An inspection operator wants a bare frame for a long-range FPV quadcopter, about 300 a year. They fit their own motors, boards and battery, fly the machines outdoors from damp grass, and pay for every repair. Broken arms are their main trouble. A pilot should be able to change one in the field with a hex key, leaving the boards where they are, and they want to carry as few kinds of spare as possible. They fly 7-inch propellers now and will want 8-inch ones later on mostly the same parts. Either version has to fit a case 350 by 350 mm inside, with propellers and battery off.

The frame should weigh under 350 g. Each motor pulls 25 N, and shouldn't move more than 1 mm at full thrust. An arm tip should also survive a 100 N knock. The battery weighs 1.3 kg and the whole machine about 2.3 kg. Motors bolt on with four M3 screws on a 16 to 19 mm circle, and need a 9 mm hole for the shaft end. The main boards use a 30.5 mm square with M3 screws or a 20 mm square with M2, and stand up to 25 mm high. The video transmitter uses a 20, 25.5 or 30.5 mm square. The camera is 19 mm wide with M2 side screws, and is tilted by hand. There's one video antenna on an SMA bulkhead socket (6.35 mm thread up to 13 mm long, 8 mm hexagon) and one upright receiver whip with a 5 mm sleeve. The propellers have to clear all of it.

We're a small sheet-routing and printing shop. We don't stock carbon laminate, our printers can't run rubbery filament, and I don't want moulds at this volume.

---

**What the frame has to carry**

Four motors at 25 N push a 2.3 kg machine with 100/2.3 = 43.5 N per kilogram, about 4.4 g. The 1.3 kg battery then presses on the frame with 1.3 × 43.5 = 57 N. Each arm is a cantilever with 25 N at its motor, and in a bad landing 100 N at its tip. Stiffness matters as much as strength, because the flight controller's gyro feels every arm that rings.

**Where the motors go**

A 7-inch propeller has a radius of 88.9 mm. The body must be about 46 mm wide to carry the boards and a camera between two posts. On a 320 mm diagonal, a square layout puts the motors 113 mm off the centre line, which leaves 113.1 − 88.9 − 23 = 1.2 mm beside the body and nothing for an antenna holder. So I make the layout wider than it is long: motors 240 mm apart across and 212 mm along, on the same diagonal. That leaves 8 mm beside the deck, and 34 mm between front and rear propellers.

An 8-inch propeller would strike this deck by 5 mm. A 360 mm diagonal on the same body clears it by 12 mm and is 315 mm wide, which still fits the case. I could use that longer arm for both versions, but it bends 1.8 times as far under the same thrust. The 7-inch frame gets the short arm, and the 8-inch one needs four arms 20 mm longer and no other new piece.

**Arms that come out alone**

A single plate with four arms has fewer screws, but one broken arm scraps the body. It also ties the body's thickness to the arms', and the arms need twice what the body does. I use separate 6 mm arms, clamped between a 3 mm main plate above and a short 3 mm clamp plate below.

The beam is 18 mm wide and runs 96 mm from the edge of the clamped lobe to the motor axis. Thrust gives 25 × 96 / (18 × 6²/6) = 22 MPa, and the tip knock gives 100 × 120.4 / 108 = 112 MPa. Deflection is FL³/3EI with I = 324 mm⁴. In carbon laminate at about 55 GPa that is 0.4 mm, which leaves something for the clamp's own give. A 4 mm arm would bend 1.4 mm and fail.

Material is the difficult point. The nearest sheet on our rack is phenolic laminate, about a seventh as stiff. The same arm in phenolic bends 3 mm, and with some 80 g at its end rings near 50 Hz, against about 140 Hz in carbon. At 112 MPa it also has no useful margin. Thickening the arm until phenolic met 1 mm would take about 6 × ∛3 = 8.7 mm and still leave a weak material. I keep the sections that suit carbon and list phenolic for the frames we can cut now. Those prove the fits and must not be flown. A frame that flies needs 3K twill carbon laminate bought in at the same thicknesses, for all but the battery pad.

Each arm is held by two through screws and by a third on the centre line, which it shares with its neighbour; each of the two roots has half a notch round it. The board stack's screws also pass through the root area, so there the arm has an open slot. With its two through screws out and the others eased, an arm slides out sideways past the boards. The arms are flat, so one shape fits all four corners, two of them turned over.

**Threads and seats in thin sheet**

Screws into laminate need metal threads. Ten knurled press nuts go into the main plate from above, so that the screws pull them into their seats. Six take M3 × 14 arm screws. The other four, on the 30.5 mm square, stay empty for the builder's own M3 × 30 or 35 board screws. These come up from below and stand 16.5 or 21.5 mm above the nuts.

Eight bought aluminium standoffs, 5 mm across and 35 mm long, carry the deck. A 25 mm stack on 1.5 mm nuts leaves 8.5 mm above it for wires; 30 mm standoffs would leave 3.5. At 0.5 N m an M3 screw pulls about 0.5/(0.2 × 0.003) = 830 N, and the standoff's ring bears on 8.6 mm², so 97 MPa. A 0.3 mm lead-in on that face would cut the ring to 5.3 mm² and raise it to 158 MPa. The main plate's lead-ins at the standoffs are therefore underneath, where the screws enter.

A round standoff has no flats for a spanner, and in the middle four one that turned with its locked screw would trap a broken arm. So we drill a 2.5 mm hole across it at half height, in the solid part between its threads. A second 2 mm hex key, 2.31 mm across its corners, goes through from the open side of the bay, and 12.5 N on it at 40 mm holds 0.5 N m. All eight are drilled, so that one spare fits everywhere.

**Deck**

The deck is 2 mm thick, 267 mm long and 46 mm wide. Its weakest section in the middle span has a 26 mm vent slot across it, which leaves 20 mm. With the whole 57 N spread over the 86 mm between the middle standoffs, the moment is 57 × 86/8 = 613 N mm, and the stress 613/13.3 = 46 MPa. Battery straps go round the deck, and the leads drop through two 20 mm holes. Motor wires run along the arms into the open sides of the bay.

The heads of the four middle deck screws stand 1.65 mm high, right under the pack. A firm 3 mm pad, 97 by 44 mm, lifts the pack clear of them. The same screws hold it, in wells 2 mm deep, so their heads end 0.35 mm below its face and their threads still reach 5 mm into the standoffs. The pad is phenolic in every frame, since it only takes pressure: 830 N on the 17.5 mm² under a head is 47 MPa.

All five flat pieces are routed. The narrowest slots are 3 mm, which sets the largest cutter; the 2.2 mm holes are drilled. Holes come first and the outline last, on tabs.

**Camera and antennas**

These fittings have shapes that sheet can't give, and moulds are out. I print them in PA12, drawn for powder sintering; the brief names only filament printers, so whether we sinter or buy these in is still to be settled. They push onto the standoffs, so they need no extra screws. Nylon doesn't stretch like rubber, so each sleeve has a 0.8 mm slit and is reamed to 4.9 mm to grip a 5 mm standoff.

Two mirrored brackets leave 19.2 mm for the camera, with a forward and a set-back pair of M2 holes. At the tail, a tube leaning back 45° holds the SMA socket, and its lead runs down a bore into the bay. The receiver holder stands to the left, with two slit lugs for the whip. Its strap lies over the deck and shares a deck screw, whose clamping keeps a tall, one-sided part from turning. That screw is an M3 × 12 and takes only 0.15 N m, since it bears on nylon. Its head sits 4.8 mm above the deck, and a lithium pack that slid onto the bare metal in a crash could catch fire. A nylon rim therefore stands 3 mm high round the 1.65 mm head, and keeps the pack off it.

**Building and repairing it**

Press the nuts in, turn the main plate over, lay on the arms and clamp plate, and drive the arm screws from the inside outward. Then fit the standoffs, push on the camera brackets, and push the two tail fittings down together. The deck slides aft under the holder's strap, and the battery pad is laid on it before the eight deck screws go in. All screws get thread locker. One 2 mm hex key fits every screw of the frame, and a second one holds a standoff that turns.

**Check against the brief**

- 7-inch propellers: met; the tightest place is the receiver holder, at 5 mm.
- 8-inch version: met with new arms only; 7 mm at the holder.
- Case: met for the frame, 296 × 282 mm, or 299 × 315 mm with long arms; a long video antenna has to be unscrewed first.
- Mass under 350 g: met by estimate with short arms, about 315 g in carbon and 280 g in phenolic. Long arms add some 14 g, and 329 g is too close for an estimate, so that frame has to be weighed.
- Motor movement under 1 mm: missed in phenolic at 3 mm. In carbon the beam gives 0.4 mm, or 0.7 mm with long arms; the clamp's share is to be tested.
- 100 N tip knock: missed in phenolic for want of margin; to be tested in carbon, at 112 MPa, or 130 MPa with long arms.
- Battery load: 46 MPa in the deck; to be tested with the real pack and straps.
- Motor, board, camera and antenna fits: met by size, with motor slots for 16 to 19 mm round a 9 mm hole, holes on every board square asked for, 19.2 mm for the 19 mm camera, and 6.7 and 8.3 mm for the socket's 6.35 mm thread and 8 mm hexagon; the camera's tilt by hand, the grip of the nylon sleeves and that of the holder's clamped strap are to be tested.
- Arm change with the boards in place: the layout asks for two screws out and the others eased, with a second 2 mm key through a middle standoff that turns; the field job is to be tested.
- Few spares: met for the arms, one shape for all corners of a version; the camera brackets are still handed, and the screws come in four lengths.
- Damp: stainless screws, zinc-plated nuts and anodised standoffs, bare in their cross holes; to be tested. Wet carbon corrodes zinc and aluminium that touch it, so a sealer for the nut seats, the standoffs' seats and the cut edges has to be chosen first.
- 300 a year without moulds: no piece needs a mould; the machine hours for 2,400 routed and 1,200 printed pieces are to be worked out, and a carbon supplier found.

Some weak spots stay open. Nylon damps the camera less than a rubbery print would, and won't fold in a crash; the operator has to be asked whether to buy in rubbery brackets. Each camera bracket can be turned by a finger until the camera ties the pair. The rim round the holder's screw stands 7.8 mm above the deck, so the battery has to stop short of it. A crash hard enough to break the rim could still bring a lithium pack onto the metal, and that can start a fire. The deck screws at the other three end standoffs have no rim at all. A stop that holds the pack short of all four isn't in the model yet, and must be drawn before release.

design.py (build123d, millimetres) builds the pieces and their assembly, and ends with product, the parts list, where each made piece names the folder of its shop programs. Its other words: bodies: what moves as one, the first standing still; joins: how the copies of a body hold; joints: a tree, each at 0 in the pose drawn; holds_by: the pair that keeps a setting, or hand, or load; order: each copy with the way it comes from, and how far; show: about six seconds of the product at work; carries: the load of its use; yearly: how many are made in a year; spec: the ratings, loads, sizes and flows of such a product.

FILE: design.py
"""Long-range FPV quadcopter frame: carbon plates and arms, aluminium standoffs, printed fittings.

+x points to the tail, the origin lies under the middle of the board stack, and left is -y.
"""
import math

from build123d import *


FLIGHT_LAMINATE = "3K twill carbon laminate"  # the plates and arms are sized for it, and a frame that flies is cut from it
PLATE_MATERIAL = "phenolic laminate"  # the shop stocks no carbon laminate; this is its nearest sheet, a seventh as stiff
PRINT_MATERIAL = "PA12"

# Fasteners: M3 button heads to ISO 7380, and knurled M3 press nuts for laminate
M3, M3_PITCH, M3_CLEAR, M2_CLEAR = 3, 0.5, 3.2, 2.2
HEAD_D, HEAD_H, HEAD_RIM, HEAD_CROWN, SOCKET_AF, SOCKET_DEPTH, TIP_CHAMFER = 5.7, 1.65, 0.25, 2.5, 2, 1.1, 0.35
NUT_D, NUT_H, NUT_MOUTH_D = 6.3, 1.5, 3.8
NUT_SEAT_D, NUT_SHANK_H, NUT_LEAD_IN = 4.2, 2, 0.2
NUT_SHANK_D = 4.28  # a straight knurl that cuts into the seat, drawn plain at its mean diameter
M3_PRINTED, M2_PRINTED = 3.4, 2.4  # clearance holes in the prints
HEAD_WELL_D = 6.4  # sinks a screw head in the battery pad, and in the receiver holder's rim
PLATE_SCREW, STRAP_SCREW, ARM_SCREW, POST_SCREW = 8, 12, 14, 18  # lengths
EDGE_BREAK = 0.3  # on the routed face of each plate, and as the lead-in of its M3 holes

# Levels: the frame stands on the heads of its arm screws
CLAMP_T, ARM_T, MAIN_T, BAY_H, DECK_T = 3, 6, 3, 35, 2
Z_CLAMP = HEAD_H
Z_ARM = Z_CLAMP + CLAMP_T
Z_MAIN = Z_ARM + ARM_T
Z_BAY = Z_MAIN + MAIN_T
Z_DECK = Z_BAY + BAY_H
Z_TOP = Z_DECK + DECK_T

# Body and standoffs
BODY_L, BODY_W, EAR_R = 267, 46, 4.5
END_POST_X, MID_POST_X, MID_POST_Y, TAIL_POST_Y = 127, 43, 16, 11
NOSE_POST_Y = BODY_W / 2 - EAR_R
NOSE_NOTCH_Y = NOSE_POST_Y - EAR_R
TAIL_X = BODY_L - END_POST_X - EAR_R
POST_D = 5  # a catalogue round aluminium standoff of drawn bar, h9, with M3 at both ends
POST_CHAMFER, POST_THREAD, POST_DRILL_D, POST_DRILL_DEPTH, POST_COUNTERSINK = 0.2, 8, 2.5, 11, 3.2
POST_KEY_D = 2.5  # drilled across the solid middle: a second 2 mm hex key holds the standoff while its screw turns

# Board faces: the standard 30.5 (M3), 25.5 and 20 (M2) squares, each round three vent slots
STACK, MID_STACK, MINI_STACK, WIDE_SQUARE = 30.5, 25.5, 20, 36
FRONT_BOARD_X, REAR_BOARD_X = -78, 88.5
VENT_W, VENT_PITCH, VENT_SHIFT, VENT_LENGTHS = 3, 8.5, 2, (14, 19, 14)

# Deck
DECK_NOTCH_X, NOTCH_R = -118, 2
PRONG_ROOT_X, PRONG_TIP_W, PRONG_R, TAIL_NOTCH_X, TAIL_NOTCH_Y = 121, 5.5, 2.8, 112.5, 7.5
LEAD_HOLE_X, LEAD_HOLE_D = 59, 20
DECK_SLOT_W, DECK_SLOTS = 4.5, ((9, 26), (27.5, 22))  # (x each way, length): they vent the stack; battery straps go round the deck

# Battery pad: its floor lies under the heads of the middle deck screws
REST_L, REST_W, REST_R, REST_T, REST_FLOOR = 97, 44, 4, 3, 1

# Main plate and clamp plate
WAIST_W, WAIST_R, REAR_W, THROAT_R = 45, 6, 40, 7
CAMERA_NOTCH_X, CAMERA_NOTCH_R, EAR_STEP_X, EAR_STEP_L = -111.5, 12, -123.5, 2.5
TAIL_CORNER_X, TAIL_END_W, TAIL_CORNER_R = 126.5, 29, 3
TIE_SLOT_W, TIE_SLOTS = 4, ((-18, 17), (0, 27), (18, 17))  # (x, length)
REAR_HOLES = ((67, 15), (115, 15), (130, 6))  # (x, diameter)
NOSE_HOLE_X, NOSE_HOLE_Y = -108.5, 17
CENTRE_NUT_X, LOBE_NUT_X, LOBE_NUT_Y = 37, 47, 35.5
LOBE_PAST_NUT, LOBE_FLARE, LOBE_R = 7, 12, 3
CLAMP_WAIST_W, CLAMP_INSET = 42, 2.5
CLAMP_END_X, DRIVER_HOLE_D = 49, 4.5

# Arm. At 320 the frame takes 7-inch propellers; 8-inch ones need the longer arm that 360 gives on the same body.
DIAGONAL, ARM_ANGLE, BEAM_W = 320, 55, 18
PAD_D, PAD_TIP_X, PAD_TIP_R, NECK_ANGLE, NECK_R = 27.5, 17.5, 7, 27, 12
SHAFT_HOLE_D, MOTOR_CIRCLES = 9, (16, 19)  # motor face: four M3 on a 16 to 19 mm circle
WINDOW_X, WINDOW_Y, WINDOW_APEX_X, WINDOW_R, WINDOW_TIP_R = 9.5, 5.5, 26.5, 2.8, 2.8
ROOT_GAP, ROOT_HEEL_X, ROOT_TOE_Y, ROOT_R, ROOT_CORNER_R = 0.1, 24, 15, 3, 1

# All fittings push onto their standoffs, down to the main plate, in slit sleeves whose bores are reamed to H7
SLEEVE_D = 8
GRIP, LEAD_IN_D, END_PLAY = 0.1, 6, 0.5  # the grip springs a slit sleeve open on its diameter; the play is under the deck
GRIP_BORE = POST_D - GRIP
SLIT_W, SLIT_ANGLE = 0.8, -10  # nylon needs a slit to spring open as TPU does without one

# Camera brackets: the gap takes a 19 mm micro camera on M2 side screws
CAMERA_GAP, CHEEK_T, CHEEK_NOSE_R, CHEEK_BLEND_R = 19.2, 5, 3, 3
CHEEK_FRONT, CHEEK_NECK, CHEEK_BACK, CHEEK_SHOULDER, CHEEK_ARC_R, CHEEK_HEEL_R = 4, 5, 18, 20.5, 24, 3
CAMERA_HOLES_X, CAMERA_HOLE_Z, CAMERA_RECESS_D, CAMERA_RECESS = (8, 14), 18.5, 4.3, 2

# Antenna mount: its end wall and pocket take an SMA bulkhead socket (thread 6.35, up to 13 long; hexagon 8)
COLLAR_H = 8
WEB_T, WEB_H = 6, 15
TUBE_Z, TUBE_LEAN, TUBE_L, TUBE_ROOT_D, TUBE_TIP_D, TUBE_TIP_R, TUBE_RUN_IN = 5.5, 45, 47, 15, 12.4, 1, 12
SMA_HOLE_D, SMA_WALL, SMA_AF = 6.7, 3, 8.3
SMA_POCKET_L = 16
POCKET_LAND, SCOOP_LAND, SCOOP_W, SCOOP_L = 4.3, 5.6, 5.5, 8
LEAD_BORE_D, LEAD_BORE_RISE = 4.5, 1.5

# Receiver antenna holder, from its standoff's foot: its lugs grip the 5 mm sleeve of a 915 MHz whip antenna
HOLDER_FRONT, HOLDER_BACK, STRAP_T, STRAP_W, COLLAR_D = -3.5, 4.5, 4.5, 7, 8.4
STRAP_GAP, STRAP_LEAD_IN = 0.3, 1  # the deck slides in under the strap, and the screw then springs the strap down
STRAP_Z = BAY_H + DECK_T + STRAP_GAP
RIM_D, RIM_H, RIM_R = 9.6, 3, 1  # the rim keeps a sliding battery off the screw's head
WHIP_D = 5
UPRIGHT_IN, UPRIGHT_OUT, GUSSET_W, GUSSET_H = 13, 16.5, 1.5, 5
STRUT_FOOT, STRUT_RISE, STRUT_DEPTH = 4.5, 15.5, 5
LUG_W, LUG_X, LUG_R = 8.5, 9, 1.5
LUG_Y, LUG_BORE = LUG_W / 2 - UPRIGHT_OUT, WHIP_D - GRIP
NECK_FRONT, NECK_W = 1, 6
LUGS = ((14.5, 7, 15), (43.5, 5.5, 13.2))  # (z, height, x of its end)

UP = (Align.CENTER, Align.CENTER, Align.MIN)
DOWN = (Align.CENTER, Align.CENTER, Align.MAX)
AFT = (Align.MIN, Align.CENTER, Align.MIN)
OUTWARD = (Align.CENTER, Align.MIN)
UNDERSIDE = Rot(180, 0, 0)
M3_HOLE = {"radius": M3_CLEAR / 2, "counter_sink_radius": M3_CLEAR / 2 + EDGE_BREAK, "counter_sink_angle": 90}


def polar(length, angle):
    return Vector(length, 0).rotate(Axis.Z, angle)


def at_y(point, angle, y):
    """The x at which a line through the point, at that angle, reaches y."""
    return point.X + (y - point.Y) / math.tan(math.radians(angle))


def four(x, y):
    """A place in each quadrant: front left, front right, rear left, rear right."""
    return [(sx * x, sy * y) for sx in (-1, 1) for sy in (-1, 1)]


def both_sides(half):
    """The corners of a whole outline from those of its right half."""
    return half + [(x, -y, r) for x, y, r in reversed(half)]


def outline(corners):
    """A closed sketch through (x, y, radius) corners."""
    with BuildSketch() as sketch:
        with BuildLine():
            Polyline(*[(x, y) for x, y, _ in corners], close=True)
        make_face()
        for x, y, radius in corners:
            if radius:
                fillet(sketch.vertices().sort_by_distance((x, y, 0))[0], radius)
    face = sketch.face()
    return face if face.normal_at().Z > 0 else -face


# The rear right arm runs through its lobe nut, out to the motor circle; the others mirror it.
LOBE_NUT = Vector(LOBE_NUT_X, LOBE_NUT_Y)
ALONG, ACROSS = polar(1, ARM_ANGLE), polar(1, ARM_ANGLE + 90)
ARM_REACH = math.sqrt((DIAGONAL / 2) ** 2 - LOBE_NUT.dot(ACROSS) ** 2) - LOBE_NUT.dot(ALONG)
MOTOR = LOBE_NUT + ALONG * ARM_REACH
LOBE_IN = LOBE_NUT + ALONG * LOBE_PAST_NUT + ACROSS * BEAM_W / 2
LOBE_OUT = LOBE_IN - ACROSS * BEAM_W
INNER_ANGLE, OUTER_ANGLE = ARM_ANGLE - LOBE_FLARE, ARM_ANGLE + LOBE_FLARE

NOSE_POSTS = [(-END_POST_X, -NOSE_POST_Y), (-END_POST_X, NOSE_POST_Y)]
MID_POSTS = four(MID_POST_X, MID_POST_Y)
TAIL_POSTS = [(END_POST_X, -TAIL_POST_Y), (END_POST_X, TAIL_POST_Y)]
POSTS = NOSE_POSTS + MID_POSTS + TAIL_POSTS
ARM_NUTS = [(-CENTRE_NUT_X, 0), (CENTRE_NUT_X, 0)] + four(LOBE_NUT_X, LOBE_NUT_Y)
# The stack's nuts stay empty: the M3 x 30 or 35 screws that come with the boards run up through them, and stand 16.5 or 21.5 proud.
STACK_NUTS = four(STACK / 2, STACK / 2)
NUTS = STACK_NUTS + ARM_NUTS


def on_arm(x, y):
    """A place on the frame, as the rear right arm sees it from its motor axis."""
    offset = Vector(x, y) - MOTOR
    return offset.dot(ALONG), offset.dot(ACROSS)


def lobe(way, body_y):
    """The corners of a lobe, nose to tail: way is -1 in front and 1 behind; its outer edge ends at body_y."""
    corners = [(at_y(LOBE_IN, INNER_ANGLE, WAIST_W / 2), WAIST_W / 2, WAIST_R),
               (LOBE_IN.X, LOBE_IN.Y, LOBE_R),
               (LOBE_OUT.X, LOBE_OUT.Y, LOBE_R),
               (at_y(LOBE_OUT, OUTER_ANGLE, body_y), body_y, THROAT_R)]
    return [(way * x, y, r) for x, y, r in corners][::way]


def board_vents(x):
    """The three vent slots of a board's place."""
    with BuildSketch() as sketch:
        for step, length in zip((-1, 0, 1), VENT_LENGTHS):
            with Locations((x + VENT_SHIFT + step * VENT_PITCH, 0)):
                SlotOverall(length, VENT_W, rotation=90)
    return sketch.sketch


def board_holes(x, *squares):
    """The corners of the hole squares of a board's place."""
    return [(x + dx, dy) for square in squares for dx, dy in four(square / 2, square / 2)]


def top_edges(plate):
    return plate.faces().sort_by(Axis.Z)[-1].edges()


def make_deck():
    half = [(DECK_NOTCH_X, NOSE_NOTCH_Y, NOTCH_R), (-END_POST_X, NOSE_NOTCH_Y, 0), (-END_POST_X, BODY_W / 2, 0),
            (PRONG_ROOT_X, BODY_W / 2, PRONG_R), (TAIL_X, TAIL_NOTCH_Y + PRONG_TIP_W, PRONG_R),
            (TAIL_X, TAIL_NOTCH_Y, PRONG_R), (TAIL_NOTCH_X, TAIL_NOTCH_Y, NOTCH_R)]
    with BuildPart() as deck:
        with BuildSketch():
            add(outline(both_sides(half)))
            with Locations(*NOSE_POSTS):
                Circle(EAR_R)
        extrude(amount=DECK_T)
        with BuildSketch():
            for x, length in DECK_SLOTS:
                with Locations((-x, 0), (x, 0)):
                    SlotOverall(length, DECK_SLOT_W, rotation=90)
            with Locations((-LEAD_HOLE_X, 0), (LEAD_HOLE_X, 0)):
                Circle(LEAD_HOLE_D / 2)
        extrude(amount=DECK_T, mode=Mode.SUBTRACT)
        extrude(board_vents(REAR_BOARD_X), amount=DECK_T, mode=Mode.SUBTRACT)
        chamfer(top_edges(deck), EDGE_BREAK)
        with Locations(*board_holes(REAR_BOARD_X, MINI_STACK, MID_STACK)):
            Hole(M2_CLEAR / 2)
        with Locations((0, 0, DECK_T)), Locations(*POSTS, *board_holes(REAR_BOARD_X, STACK)):
            CounterSinkHole(**M3_HOLE)
    return deck.part


def make_battery_pad():
    """It lies on the deck, and the middle deck screws hold it with their heads sunk. It is phenolic in every frame."""
    with BuildPart() as pad:
        with BuildSketch():
            RectangleRounded(REST_L, REST_W, REST_R)
            for x, length in DECK_SLOTS:
                with Locations((-x, 0), (x, 0)):
                    SlotOverall(length, DECK_SLOT_W, rotation=90, mode=Mode.SUBTRACT)
        extrude(amount=REST_T)
        chamfer(top_edges(pad), EDGE_BREAK)
        with Locations((0, 0, REST_T)), Locations(*MID_POSTS):
            CounterBoreHole(M3_CLEAR / 2, HEAD_WELL_D / 2, REST_T - REST_FLOOR)
    return pad.part


def make_main_plate():
    half = [(CAMERA_NOTCH_X, CAMERA_NOTCH_R, 0), (EAR_STEP_X + EAR_STEP_L, CAMERA_NOTCH_R, NOTCH_R),
            (EAR_STEP_X, NOSE_NOTCH_Y, NOTCH_R), (-END_POST_X, NOSE_NOTCH_Y, 0), (-END_POST_X, BODY_W / 2, 0),
            *lobe(-1, BODY_W / 2), *lobe(1, REAR_W / 2),
            (TAIL_CORNER_X, REAR_W / 2, TAIL_CORNER_R), (TAIL_X, TAIL_END_W / 2, TAIL_CORNER_R)]
    with BuildPart() as plate:
        with BuildSketch():
            add(outline(both_sides(half)))
            with Locations(*NOSE_POSTS):
                Circle(EAR_R)
            with Locations((CAMERA_NOTCH_X, 0)):
                Circle(CAMERA_NOTCH_R, mode=Mode.SUBTRACT)
        extrude(amount=MAIN_T)
        with BuildSketch():
            for x, length in TIE_SLOTS:
                with Locations((x, 0)):
                    SlotOverall(length, TIE_SLOT_W, rotation=90)
            for x, d in REAR_HOLES:
                with Locations((x, 0)):
                    Circle(d / 2)
        extrude(amount=MAIN_T, mode=Mode.SUBTRACT)
        for x in (FRONT_BOARD_X, REAR_BOARD_X):
            extrude(board_vents(x), amount=MAIN_T, mode=Mode.SUBTRACT)
        with Locations(*NUTS):
            Hole(NUT_SEAT_D / 2)
        chamfer(top_edges(plate), EDGE_BREAK)
        with Locations(*board_holes(FRONT_BOARD_X, MINI_STACK, MID_STACK, WIDE_SQUARE), *board_holes(0, MINI_STACK),
                       *board_holes(REAR_BOARD_X, MINI_STACK, MID_STACK), (NOSE_HOLE_X, -NOSE_HOLE_Y), (NOSE_HOLE_X, NOSE_HOLE_Y)):
            Hole(M2_CLEAR / 2)
        with Locations((0, 0, MAIN_T)), Locations(*board_holes(FRONT_BOARD_X, STACK), *board_holes(REAR_BOARD_X, STACK)):
            CounterSinkHole(**M3_HOLE)
        # The standoffs' seats stay flat up to the hole; the lead-in is underneath, where the screws enter
        with Locations(*POSTS), Locations(UNDERSIDE):
            CounterSinkHole(**M3_HOLE)
    return plate.part


def make_clamp_plate():
    """Its lobes stay inside the arms' edges. It is fitted routed face down, so that its lead-ins meet the screws."""
    inner, outer = LOBE_IN - ACROSS * CLAMP_INSET, LOBE_OUT + ACROSS * CLAMP_INSET
    end_y = outer.Y - (outer.X - CLAMP_END_X) * math.tan(math.radians(OUTER_ANGLE))
    rear = [(at_y(inner, INNER_ANGLE, CLAMP_WAIST_W / 2), CLAMP_WAIST_W / 2, WAIST_R),
            (inner.X, inner.Y, LOBE_R), (outer.X, outer.Y, LOBE_R), (CLAMP_END_X, end_y, THROAT_R)]
    with BuildPart() as plate:
        extrude(outline(both_sides([(-x, y, r) for x, y, r in reversed(rear)] + rear)), amount=CLAMP_T)
        with GridLocations(MINI_STACK, MINI_STACK, 2, 2):  # a driver reaches the small stack's screws
            Hole(DRIVER_HOLE_D / 2)
        chamfer(top_edges(plate), EDGE_BREAK)
        with Locations((0, 0, CLAMP_T)), Locations(*NUTS, *MID_POSTS):
            CounterSinkHole(**M3_HOLE)
    return plate.part


def make_arm():
    """The origin is the motor axis, and +x points to the tip. Two of the four are fitted turned over."""
    pad_r = PAD_D / 2
    neck_x = -(pad_r / math.cos(math.radians(NECK_ANGLE)) - BEAM_W / 2) / math.tan(math.radians(NECK_ANGLE))
    shoulder = polar(pad_r, 90 + NECK_ANGLE)
    taper = math.degrees(math.acos((pad_r - PAD_TIP_R) / PAD_TIP_X))
    cheek, tip = polar(pad_r, taper), Vector(PAD_TIP_X, 0) + polar(PAD_TIP_R, taper)
    head = both_sides([(neck_x, BEAM_W / 2, NECK_R), (shoulder.X, shoulder.Y, 0), (cheek.X, cheek.Y, 0), (tip.X, tip.Y, 0)])
    root = [(LOBE_OUT.X, LOBE_OUT.Y, NECK_R), (at_y(LOBE_OUT, OUTER_ANGLE, ROOT_GAP), ROOT_GAP, ROOT_CORNER_R),
            (ROOT_HEEL_X, ROOT_GAP, ROOT_R), (at_y(LOBE_IN, INNER_ANGLE, ROOT_TOE_Y), ROOT_TOE_Y, ROOT_R),
            (LOBE_IN.X, LOBE_IN.Y, NECK_R)]
    inner, outer = MOTOR_CIRCLES
    with BuildPart() as arm:
        with BuildSketch():
            add(outline(head + [(*on_arm(x, y), r) for x, y, r in root]))
            Circle(pad_r)
            with Locations((PAD_TIP_X, 0)):
                Circle(PAD_TIP_R)
        extrude(amount=ARM_T)
        with BuildSketch():
            with PolarLocations((inner + outer) / 4, 4, start_angle=45):
                SlotCenterToCenter((outer - inner) / 2, M3_CLEAR)
        extrude(amount=ARM_T, mode=Mode.SUBTRACT)
        extrude(outline([(WINDOW_X, -WINDOW_Y, WINDOW_R), (WINDOW_APEX_X, 0, WINDOW_TIP_R), (WINDOW_X, WINDOW_Y, WINDOW_R)]),
                amount=ARM_T, mode=Mode.SUBTRACT)
        Hole(SHAFT_HOLE_D / 2)
        # Half a notch round the screw that it shares with its neighbour
        with Locations(on_arm(CENTRE_NUT_X, 0)):
            Hole(M3_CLEAR / 2)
        # An open slot passes the builder's stack screw, so that the arm can be changed with the boards in place
        with BuildSketch():
            SlotCenterPoint(on_arm(STACK / 2, 0), on_arm(STACK / 2, STACK / 2), M3_CLEAR)
        extrude(amount=ARM_T, mode=Mode.SUBTRACT)
        chamfer(top_edges(arm), EDGE_BREAK)
        # Two through screws
        with Locations((0, 0, ARM_T)), Locations(on_arm(LOBE_NUT_X, LOBE_NUT_Y), on_arm(MID_POST_X, MID_POST_Y)):
            CounterSinkHole(**M3_HOLE)
    return arm.part


def make_standoff():
    point = POST_DRILL_D / 2 / math.tan(math.radians(59))
    half = [(0, POST_DRILL_DEPTH + point), (POST_DRILL_D / 2, POST_DRILL_DEPTH), (POST_DRILL_D / 2, POST_THREAD),
            (M3 / 2, POST_THREAD), (M3 / 2, (POST_COUNTERSINK - M3) / 2), (POST_COUNTERSINK / 2, 0),
            (POST_D / 2 - POST_CHAMFER, 0), (POST_D / 2, POST_CHAMFER)]
    with BuildPart() as standoff:
        with BuildSketch(Plane.XZ):
            Polygon(*half, *[(r, BAY_H - z) for r, z in reversed(half)], align=None)
        revolve(axis=Axis.Z)
        with Locations((0, 0, BAY_H / 2)):
            Cylinder(POST_KEY_D / 2, 2 * POST_D, rotation=(90, 0, 0), mode=Mode.SUBTRACT)
    return standoff.part


def make_left_camera_bracket():
    """The origin is the foot of its standoff. The slit sleeve grips the standoff, and the cheek stands inboard."""
    height = BAY_H - END_PLAY
    face_y = NOSE_POST_Y - CAMERA_GAP / 2
    back_y = face_y - CHEEK_T
    with BuildPart() as bracket:
        with BuildSketch() as plan:
            Circle(SLEEVE_D / 2)
            Polygon((0, 0), (SLEEVE_D / 2, 0), (CHEEK_NECK, back_y), (CHEEK_BACK, back_y), (CHEEK_BACK, face_y),
                    (CHEEK_FRONT, face_y), (0, SLEEVE_D / 2), align=None)
            fillet(plan.vertices().sort_by_distance((CHEEK_FRONT, face_y, 0))[0], CHEEK_NOSE_R)
            fillet(plan.vertices().sort_by_distance((0, SLEEVE_D / 2, 0))[0], CHEEK_BLEND_R)
            with Locations(Rot(0, 0, SLIT_ANGLE)):
                Rectangle(SLEEVE_D, SLIT_W, align=(Align.MIN, Align.CENTER), mode=Mode.SUBTRACT)
        extrude(amount=height)
        with BuildSketch(Plane.XZ):
            with BuildLine():
                Polyline((CHEEK_BACK, CHEEK_SHOULDER), (CHEEK_BACK, height), (CHEEK_FRONT, height))
                RadiusArc((CHEEK_FRONT, height), (CHEEK_BACK, CHEEK_SHOULDER), CHEEK_ARC_R)
            make_face()
        extrude(amount=NOSE_POST_Y, both=True, mode=Mode.SUBTRACT)
        chamfer(bracket.edges().filter_by(Axis.Y).group_by(Axis.X)[-1].sort_by(Axis.Z)[0], CHEEK_HEEL_R)
        with Locations(UNDERSIDE):
            CounterSinkHole(GRIP_BORE / 2, LEAD_IN_D / 2, counter_sink_angle=90)
        with Locations(Plane.XZ.offset(-back_y)):
            with Locations((CAMERA_HOLES_X[0], CAMERA_HOLE_Z)):
                Hole(M2_PRINTED / 2)
            with Locations((CAMERA_HOLES_X[1], CAMERA_HOLE_Z)):
                CounterBoreHole(M2_PRINTED / 2, CAMERA_RECESS_D / 2, CAMERA_RECESS)
    return bracket.part


def make_right_camera_bracket():
    with BuildPart() as bracket:
        add(mirror(make_left_camera_bracket(), about=Plane.XZ, mode=Mode.PRIVATE))
    return bracket.part


def make_antenna_mount():
    """The origin is the middle of the web's underside. The left sleeve stands on the holder's collar, the right one on the main plate."""
    height = BAY_H - COLLAR_H - END_PLAY
    # z runs up the tube, and y out of its open side
    tube = Plane((0, 0, TUBE_Z), x_dir=(0, 1, 0), z_dir=Vector(0, 0, 1).rotate(Axis.Y, TUBE_LEAN))
    pocket_top = TUBE_L - SMA_WALL
    with BuildPart() as mount:
        with Locations(tube.offset(-TUBE_RUN_IN)):
            Cone(TUBE_ROOT_D / 2, TUBE_TIP_D / 2, TUBE_RUN_IN + TUBE_L, align=UP)
        fillet(mount.edges().filter_by(GeomType.CIRCLE).sort_by(Axis.Z)[-1], TUBE_TIP_R)
        split(bisect_by=Plane.XY)
        split(bisect_by=Plane.YZ.offset(-WEB_T / 2))
        Box(WEB_T, 2 * TAIL_POST_Y, WEB_H, align=UP)
        for y, foot in ((-TAIL_POST_Y, 0), (TAIL_POST_Y, -COLLAR_H)):
            with Locations((0, y, foot)):
                Cylinder(SLEEVE_D / 2, height - foot, align=UP)
                with Locations(UNDERSIDE):
                    CounterSinkHole(GRIP_BORE / 2, LEAD_IN_D / 2, counter_sink_angle=90)
                Box(SLEEVE_D, SLIT_W, height - foot, align=AFT, mode=Mode.SUBTRACT)
        with BuildSketch(tube.offset(pocket_top)):
            RegularPolygon(SMA_AF / 2, 6, major_radius=False, rotation=30)
            Rectangle(SMA_AF, TUBE_ROOT_D, align=OUTWARD)
            with Locations((0, POCKET_LAND)):
                Rectangle(TUBE_ROOT_D, TUBE_ROOT_D, align=OUTWARD)
        extrude(amount=-SMA_POCKET_L, mode=Mode.SUBTRACT)
        with BuildSketch(tube.offset(pocket_top)):
            Circle(SMA_HOLE_D / 2)
        extrude(amount=SMA_WALL, mode=Mode.SUBTRACT)
        # The socket's lead drops into an open scoop, and runs down a bore into the bay
        with BuildSketch(tube.offset(pocket_top - SMA_POCKET_L)):
            with Locations((0, TUBE_ROOT_D / 2)):
                SlotCenterToCenter(TUBE_ROOT_D, SCOOP_W, rotation=90)
            with Locations((0, SCOOP_LAND)):
                Rectangle(TUBE_ROOT_D, TUBE_ROOT_D, align=OUTWARD)
        extrude(amount=-SCOOP_L, mode=Mode.SUBTRACT)
        with BuildSketch(tube.offset(pocket_top)):
            with Locations((0, LEAD_BORE_RISE)):
                Circle(LEAD_BORE_D / 2)
        extrude(amount=-(pocket_top + TUBE_RUN_IN), mode=Mode.SUBTRACT)
    return mount.part


def make_receiver_holder():
    """The origin is the foot of the left tail standoff. Its collar grips that and stands on the main plate; its strap lies over the deck."""
    strap_top = STRAP_Z + STRAP_T
    head_z = LUGS[1][0] + LUGS[1][1]
    with BuildPart() as holder:
        with BuildSketch(Plane.XY.offset(STRAP_Z)):
            Circle(STRAP_W / 2)
            Polygon((HOLDER_FRONT, 0), (HOLDER_FRONT, -UPRIGHT_IN), (HOLDER_BACK, -UPRIGHT_IN), (HOLDER_BACK, 0), align=None)
        extrude(amount=STRAP_T)
        # The lead-in for the deck runs along the strap's lower front edge and round its eye
        underside = holder.faces().sort_by(Axis.Z)[0].edges()
        chamfer([underside.sort_by(Axis.X)[0], *underside.filter_by(GeomType.CIRCLE)], STRAP_LEAD_IN)
        # A rim round the screw's head, rooted in the strap above its lead-in
        with Locations((0, 0, STRAP_Z + STRAP_T / 2)):
            Cylinder(RIM_D / 2, STRAP_T / 2 + RIM_H, align=UP)
        fillet(holder.edges().sort_by(Axis.Z)[-1], RIM_R)
        with Locations((0, 0, strap_top + RIM_H)):
            CounterBoreHole(M3_PRINTED / 2, HEAD_WELL_D / 2, RIM_H)
        with BuildSketch(Plane.YZ.offset(HOLDER_FRONT)):
            Polygon((0, 0), (0, COLLAR_H), (-STRUT_FOOT, COLLAR_H), (-UPRIGHT_IN, STRUT_RISE + STRUT_DEPTH),
                    (-UPRIGHT_IN, STRAP_Z - GUSSET_H), (GUSSET_W - UPRIGHT_IN, STRAP_Z), (GUSSET_W - UPRIGHT_IN, strap_top),
                    (-UPRIGHT_OUT, strap_top), (-UPRIGHT_OUT, STRUT_RISE), (-STRUT_FOOT, 0), align=None)
        extrude(amount=HOLDER_BACK - HOLDER_FRONT, dir=(1, 0, 0))
        Cylinder(COLLAR_D / 2, COLLAR_H, align=UP)
        with Locations(UNDERSIDE):
            CounterSinkHole(GRIP_BORE / 2, LEAD_IN_D / 2, depth=COLLAR_H, counter_sink_angle=90)
        Box(COLLAR_D, SLIT_W, COLLAR_H, align=AFT, mode=Mode.SUBTRACT)
        # The head of the upright leans back, and widens to a neck that carries the upper lug
        with BuildSketch(Plane.XZ.offset(UPRIGHT_IN)):
            Polygon((HOLDER_FRONT, strap_top), (HOLDER_BACK, strap_top), (HOLDER_BACK, head_z), align=None)
        extrude(amount=UPRIGHT_OUT - UPRIGHT_IN, dir=(0, -1, 0))
        with BuildSketch(Plane.XZ.offset(UPRIGHT_OUT)):
            Polygon((NECK_FRONT, strap_top), (HOLDER_BACK, strap_top), (HOLDER_BACK, head_z),
                    ((NECK_FRONT + HOLDER_BACK) / 2, head_z), align=None)
        extrude(amount=NECK_W, dir=(0, 1, 0))
        # The whip is pushed down into both lugs, and a thinner one is tied to the upright; each lug is slit at the back
        for z, height, end_x in LUGS:
            with BuildSketch(Plane.XY.offset(z)) as lug:
                with Locations((HOLDER_BACK, LUG_Y)):
                    Rectangle(end_x - HOLDER_BACK, LUG_W, align=(Align.MIN, Align.CENTER))
                fillet(lug.vertices().group_by(Axis.X)[-1], LUG_R)
                with Locations((LUG_X, LUG_Y)):
                    Rectangle(end_x - LUG_X, SLIT_W, align=(Align.MIN, Align.CENTER), mode=Mode.SUBTRACT)
            extrude(amount=height)
            with Locations((LUG_X, LUG_Y, z + height)):
                CounterSinkHole(LUG_BORE / 2, LEAD_IN_D / 2, depth=height, counter_sink_angle=90)
    return holder.part


def make_screw(length):
    with BuildPart() as screw:
        with BuildSketch(Plane.XZ):
            with BuildLine():
                Polyline((HEAD_CROWN / 2, HEAD_H), (0, HEAD_H), (0, -length), (M3 / 2 - TIP_CHAMFER, -length),
                         (M3 / 2, TIP_CHAMFER - length), (M3 / 2, 0), (HEAD_D / 2, 0), (HEAD_D / 2, HEAD_RIM))
                RadiusArc((HEAD_CROWN / 2, HEAD_H), (HEAD_D / 2, HEAD_RIM), HEAD_D / 2)
            make_face()
        revolve(axis=Axis.Z)
        with BuildSketch(Plane.XY.offset(HEAD_H)):
            RegularPolygon(SOCKET_AF / 2, 6, major_radius=False)
        extrude(amount=-SOCKET_DEPTH, mode=Mode.SUBTRACT)
    return screw.part


def make_press_nut():
    with BuildPart() as nut:
        Cylinder(NUT_D / 2, NUT_H, align=UP)
        Cylinder(NUT_SHANK_D / 2, NUT_SHANK_H, align=DOWN)
        chamfer(nut.edges().sort_by(Axis.Z)[0], NUT_LEAD_IN)
        with Locations((0, 0, NUT_H)):
            CounterSinkHole(M3 / 2, NUT_MOUTH_D / 2, counter_sink_angle=90)
    return nut.part


if __name__ == "__main__":
    arm, standoff, nut = make_arm(), make_standoff(), make_press_nut()
    plate_screw, arm_screw, post_screw = make_screw(PLATE_SCREW), make_screw(ARM_SCREW), make_screw(POST_SCREW)
    assembly = Compound(children=[
        Location((0, 0, Z_MAIN)) * make_main_plate(),  # Main plate-1
        Location((0, 0, Z_ARM)) * UNDERSIDE * make_clamp_plate(),  # Clamp plate-1
        Location((0, 0, Z_DECK)) * make_deck(),  # Deck-1
        Location((0, 0, Z_TOP)) * make_battery_pad(),  # Battery pad-1
        Location((-MOTOR.X, -MOTOR.Y, Z_ARM), 180 + ARM_ANGLE) * arm,  # Arm-1
        Location((-MOTOR.X, MOTOR.Y, Z_MAIN), 180 - ARM_ANGLE) * UNDERSIDE * arm,  # Arm-2
        Location((MOTOR.X, -MOTOR.Y, Z_MAIN), -ARM_ANGLE) * UNDERSIDE * arm,  # Arm-3
        Location((MOTOR.X, MOTOR.Y, Z_ARM), ARM_ANGLE) * arm,  # Arm-4
        *[Location((x, y, Z_BAY)) * standoff for x, y in POSTS],  # Standoff
        Location((*NOSE_POSTS[0], Z_BAY)) * make_left_camera_bracket(),  # Left camera bracket-1
        Location((*NOSE_POSTS[1], Z_BAY)) * make_right_camera_bracket(),  # Right camera bracket-1
        Location((END_POST_X, 0, Z_BAY + COLLAR_H)) * make_antenna_mount(),  # Antenna mount-1
        Location((*TAIL_POSTS[0], Z_BAY)) * make_receiver_holder(),  # Receiver antenna holder-1
        *[Location((x, y, Z_BAY)) * nut for x, y in NUTS],  # Press nut
        *[Location((x, y, Z_CLAMP)) * UNDERSIDE * arm_screw for x, y in ARM_NUTS],  # Arm screw
        *[Location((x, y, Z_CLAMP)) * UNDERSIDE * post_screw for x, y in MID_POSTS],  # Middle standoff screw
        *[Location((x, y, Z_MAIN)) * UNDERSIDE * plate_screw for x, y in NOSE_POSTS + TAIL_POSTS],  # End standoff screw
        *[Location((x, y, Z_TOP + REST_FLOOR * ((x, y) in MID_POSTS))) * plate_screw for x, y in POSTS if (x, y) != TAIL_POSTS[0]],  # Deck screw
        Location((*TAIL_POSTS[0], Z_BAY + STRAP_Z + STRAP_T)) * make_screw(STRAP_SCREW),  # Holder screw-1
    ])


def copies(name, count):
    return [f"{name}-{n}" for n in range(1, count + 1)]


CARBON, BLACK_PRINT = "#434345 plastic", "#2b2b2d plastic"
ABOVE, BELOW = [0, 0, 1], [0, 0, -1]
THRUST = 25  # newtons from a 2812 motor at full throttle
SPREAD = 25  # degrees by which a cheek is eased outward

product = {
    "name": "Long-range FPV quadcopter frame",
    "yearly": 300,
    "pieces": {
        "Main plate": {"folder": "main_plate", "material": PLATE_MATERIAL, "finish": CARBON},
        "Clamp plate": {"folder": "clamp_plate", "material": PLATE_MATERIAL, "finish": CARBON},
        "Deck": {"folder": "deck", "material": PLATE_MATERIAL, "finish": CARBON},
        "Battery pad": {"folder": "battery_pad", "material": "phenolic laminate", "finish": CARBON},
        "Arm": {"folder": "arm", "material": PLATE_MATERIAL, "finish": CARBON},
        "Left camera bracket": {"folder": "left_camera_bracket", "material": PRINT_MATERIAL, "finish": BLACK_PRINT},
        "Right camera bracket": {"folder": "right_camera_bracket", "material": PRINT_MATERIAL, "finish": BLACK_PRINT},
        "Antenna mount": {"folder": "antenna_mount", "material": PRINT_MATERIAL, "finish": BLACK_PRINT},
        "Receiver antenna holder": {"folder": "receiver_holder", "material": PRINT_MATERIAL, "finish": BLACK_PRINT},
        "Standoff": {"bought": f"round aluminium standoff M3 x {BAY_H}, {POST_D} across, female at both ends, then cross-drilled {POST_KEY_D} at half height",
                     "material": "aluminium 6061-T6", "finish": "black anodised", "grams": 1.5,
                     "threads": [{"male": False, "d": M3, "pitch": M3_PITCH, "from": [0, 0, end], "to": [0, 0, floor]}
                                 for end, floor in ((0, POST_THREAD), (BAY_H, BAY_H - POST_THREAD))]},
        "Press nut": {"bought": "knurled press nut M3 for laminate", "material": "mild steel S235", "finish": "zinc steel", "grams": 0.4,
                      "threads": [{"male": False, "d": M3, "pitch": M3_PITCH, "from": [0, 0, NUT_H], "to": [0, 0, -NUT_SHANK_H]}]},
        "Arm screw": {"bought": f"ISO7380 M3x{ARM_SCREW}", "finish": "stainless steel"},
        "Middle standoff screw": {"bought": f"ISO7380 M3x{POST_SCREW}", "finish": "stainless steel"},
        "End standoff screw": {"bought": f"ISO7380 M3x{PLATE_SCREW}", "finish": "stainless steel"},
        "Deck screw": {"bought": f"ISO7380 M3x{PLATE_SCREW}", "finish": "stainless steel"},
        "Holder screw": {"bought": f"ISO7380 M3x{STRAP_SCREW}", "finish": "stainless steel"},
    },
    # Motors, boards and battery are the builder's, so nothing is driven, and the frame has no mechanism.
    # Each camera bracket is a push-on fitting on one round standoff: a finger can turn it, until the camera's screws tie the two.
    "bodies": {"frame": ["Main plate-1"], "left bracket": ["Left camera bracket-1"], "right bracket": ["Right camera bracket-1"]},
    "joins": [*[[nut, "Main plate-1", "press"] for nut in copies("Press nut", len(NUTS))],
              ["Antenna mount-1", "Standoff-7", "press"], ["Antenna mount-1", "Standoff-8", "press"],
              ["Receiver antenna holder-1", "Standoff-7", "press"]],
    # Each bracket keeps its angle by its sleeve, which the standoff springs open.
    "joints": [
        {"name": "left bracket swing", "type": "hinge", "on": "frame", "moves": "left bracket", "at": [*NOSE_POSTS[0], Z_BAY],
         "axis": BELOW, "holds_by": ["Left camera bracket-1", "Standoff-1"]},
        {"name": "right bracket swing", "type": "hinge", "on": "frame", "moves": "right bracket", "at": [*NOSE_POSTS[1], Z_BAY],
         "axis": ABOVE, "holds_by": ["Right camera bracket-1", "Standoff-2"]},
    ],
    # The arms and the clamp plate go on with the main plate upside down, and the clamp plate's screws from the inside outward.
    # Screws are tightened to 0.5 N m; the holder screw bears on nylon, and takes 0.15 N m only.
    "order": [
        {"put": ["Main plate-1"]},
        {"put": copies("Press nut", len(NUTS)), "from": ABOVE, "travel": 10},
        *[{"put": [arm], "from": BELOW, "travel": 15} for arm in copies("Arm", 4)],
        {"put": ["Clamp plate-1"], "from": BELOW, "travel": 15},
        {"put": copies("Arm screw", len(ARM_NUTS)), "from": BELOW, "travel": 20},
        {"put": copies("Standoff", len(POSTS)), "from": ABOVE, "travel": 15},
        {"put": copies("Middle standoff screw", 4) + copies("End standoff screw", 4), "from": BELOW, "travel": 25},
        {"put": ["Left camera bracket-1", "Right camera bracket-1"], "from": ABOVE, "travel": 40},
        {"group": "tail", "steps": [{"put": ["Receiver antenna holder-1"]}, {"put": ["Antenna mount-1"], "from": [0, 1, 0], "travel": 20}]},
        {"put": ["@tail"], "from": ABOVE, "travel": 40},
        {"put": ["Deck-1"], "path": [[-16, 0, 0], [0, 0, 30]]},
        {"put": ["Battery pad-1"], "from": ABOVE, "travel": 20},
        {"put": copies("Deck screw", 7) + ["Holder screw-1"], "from": ABOVE, "travel": 20},
    ],
    # The builder eases the cheeks apart to change a camera with the deck on, and sets them parallel again.
    "show": [
        {"move": {"left bracket swing": SPREAD}, "seconds": 1.5},
        {"move": {"right bracket swing": SPREAD}, "seconds": 1.5},
        {"move": {"left bracket swing": 0, "right bracket swing": 0}, "seconds": 3},
    ],
    "carries": [{"on": ["Battery pad-1"], "newtons": 60}],  # a 1.3 kg battery at full thrust, 4.5 g
    "spec": {
        "grams": 315,
        "size": [None, 284, None],  # over the tips of the 7-inch arms
        "mates": [["Main plate-1", f"holes {STACK}"], ["Deck-1", f"holes {STACK}"], ["Arm-1", f"PCD {MOTOR_CIRCLES[1]}"]],
        "loads": [{"on": f"Arm-{n}", "newtons": THRUST, "way": ABOVE, "at": [x, y, Z_MAIN]}
                  for n, (x, y) in enumerate(four(MOTOR.X, MOTOR.Y), 1)],
    },
}
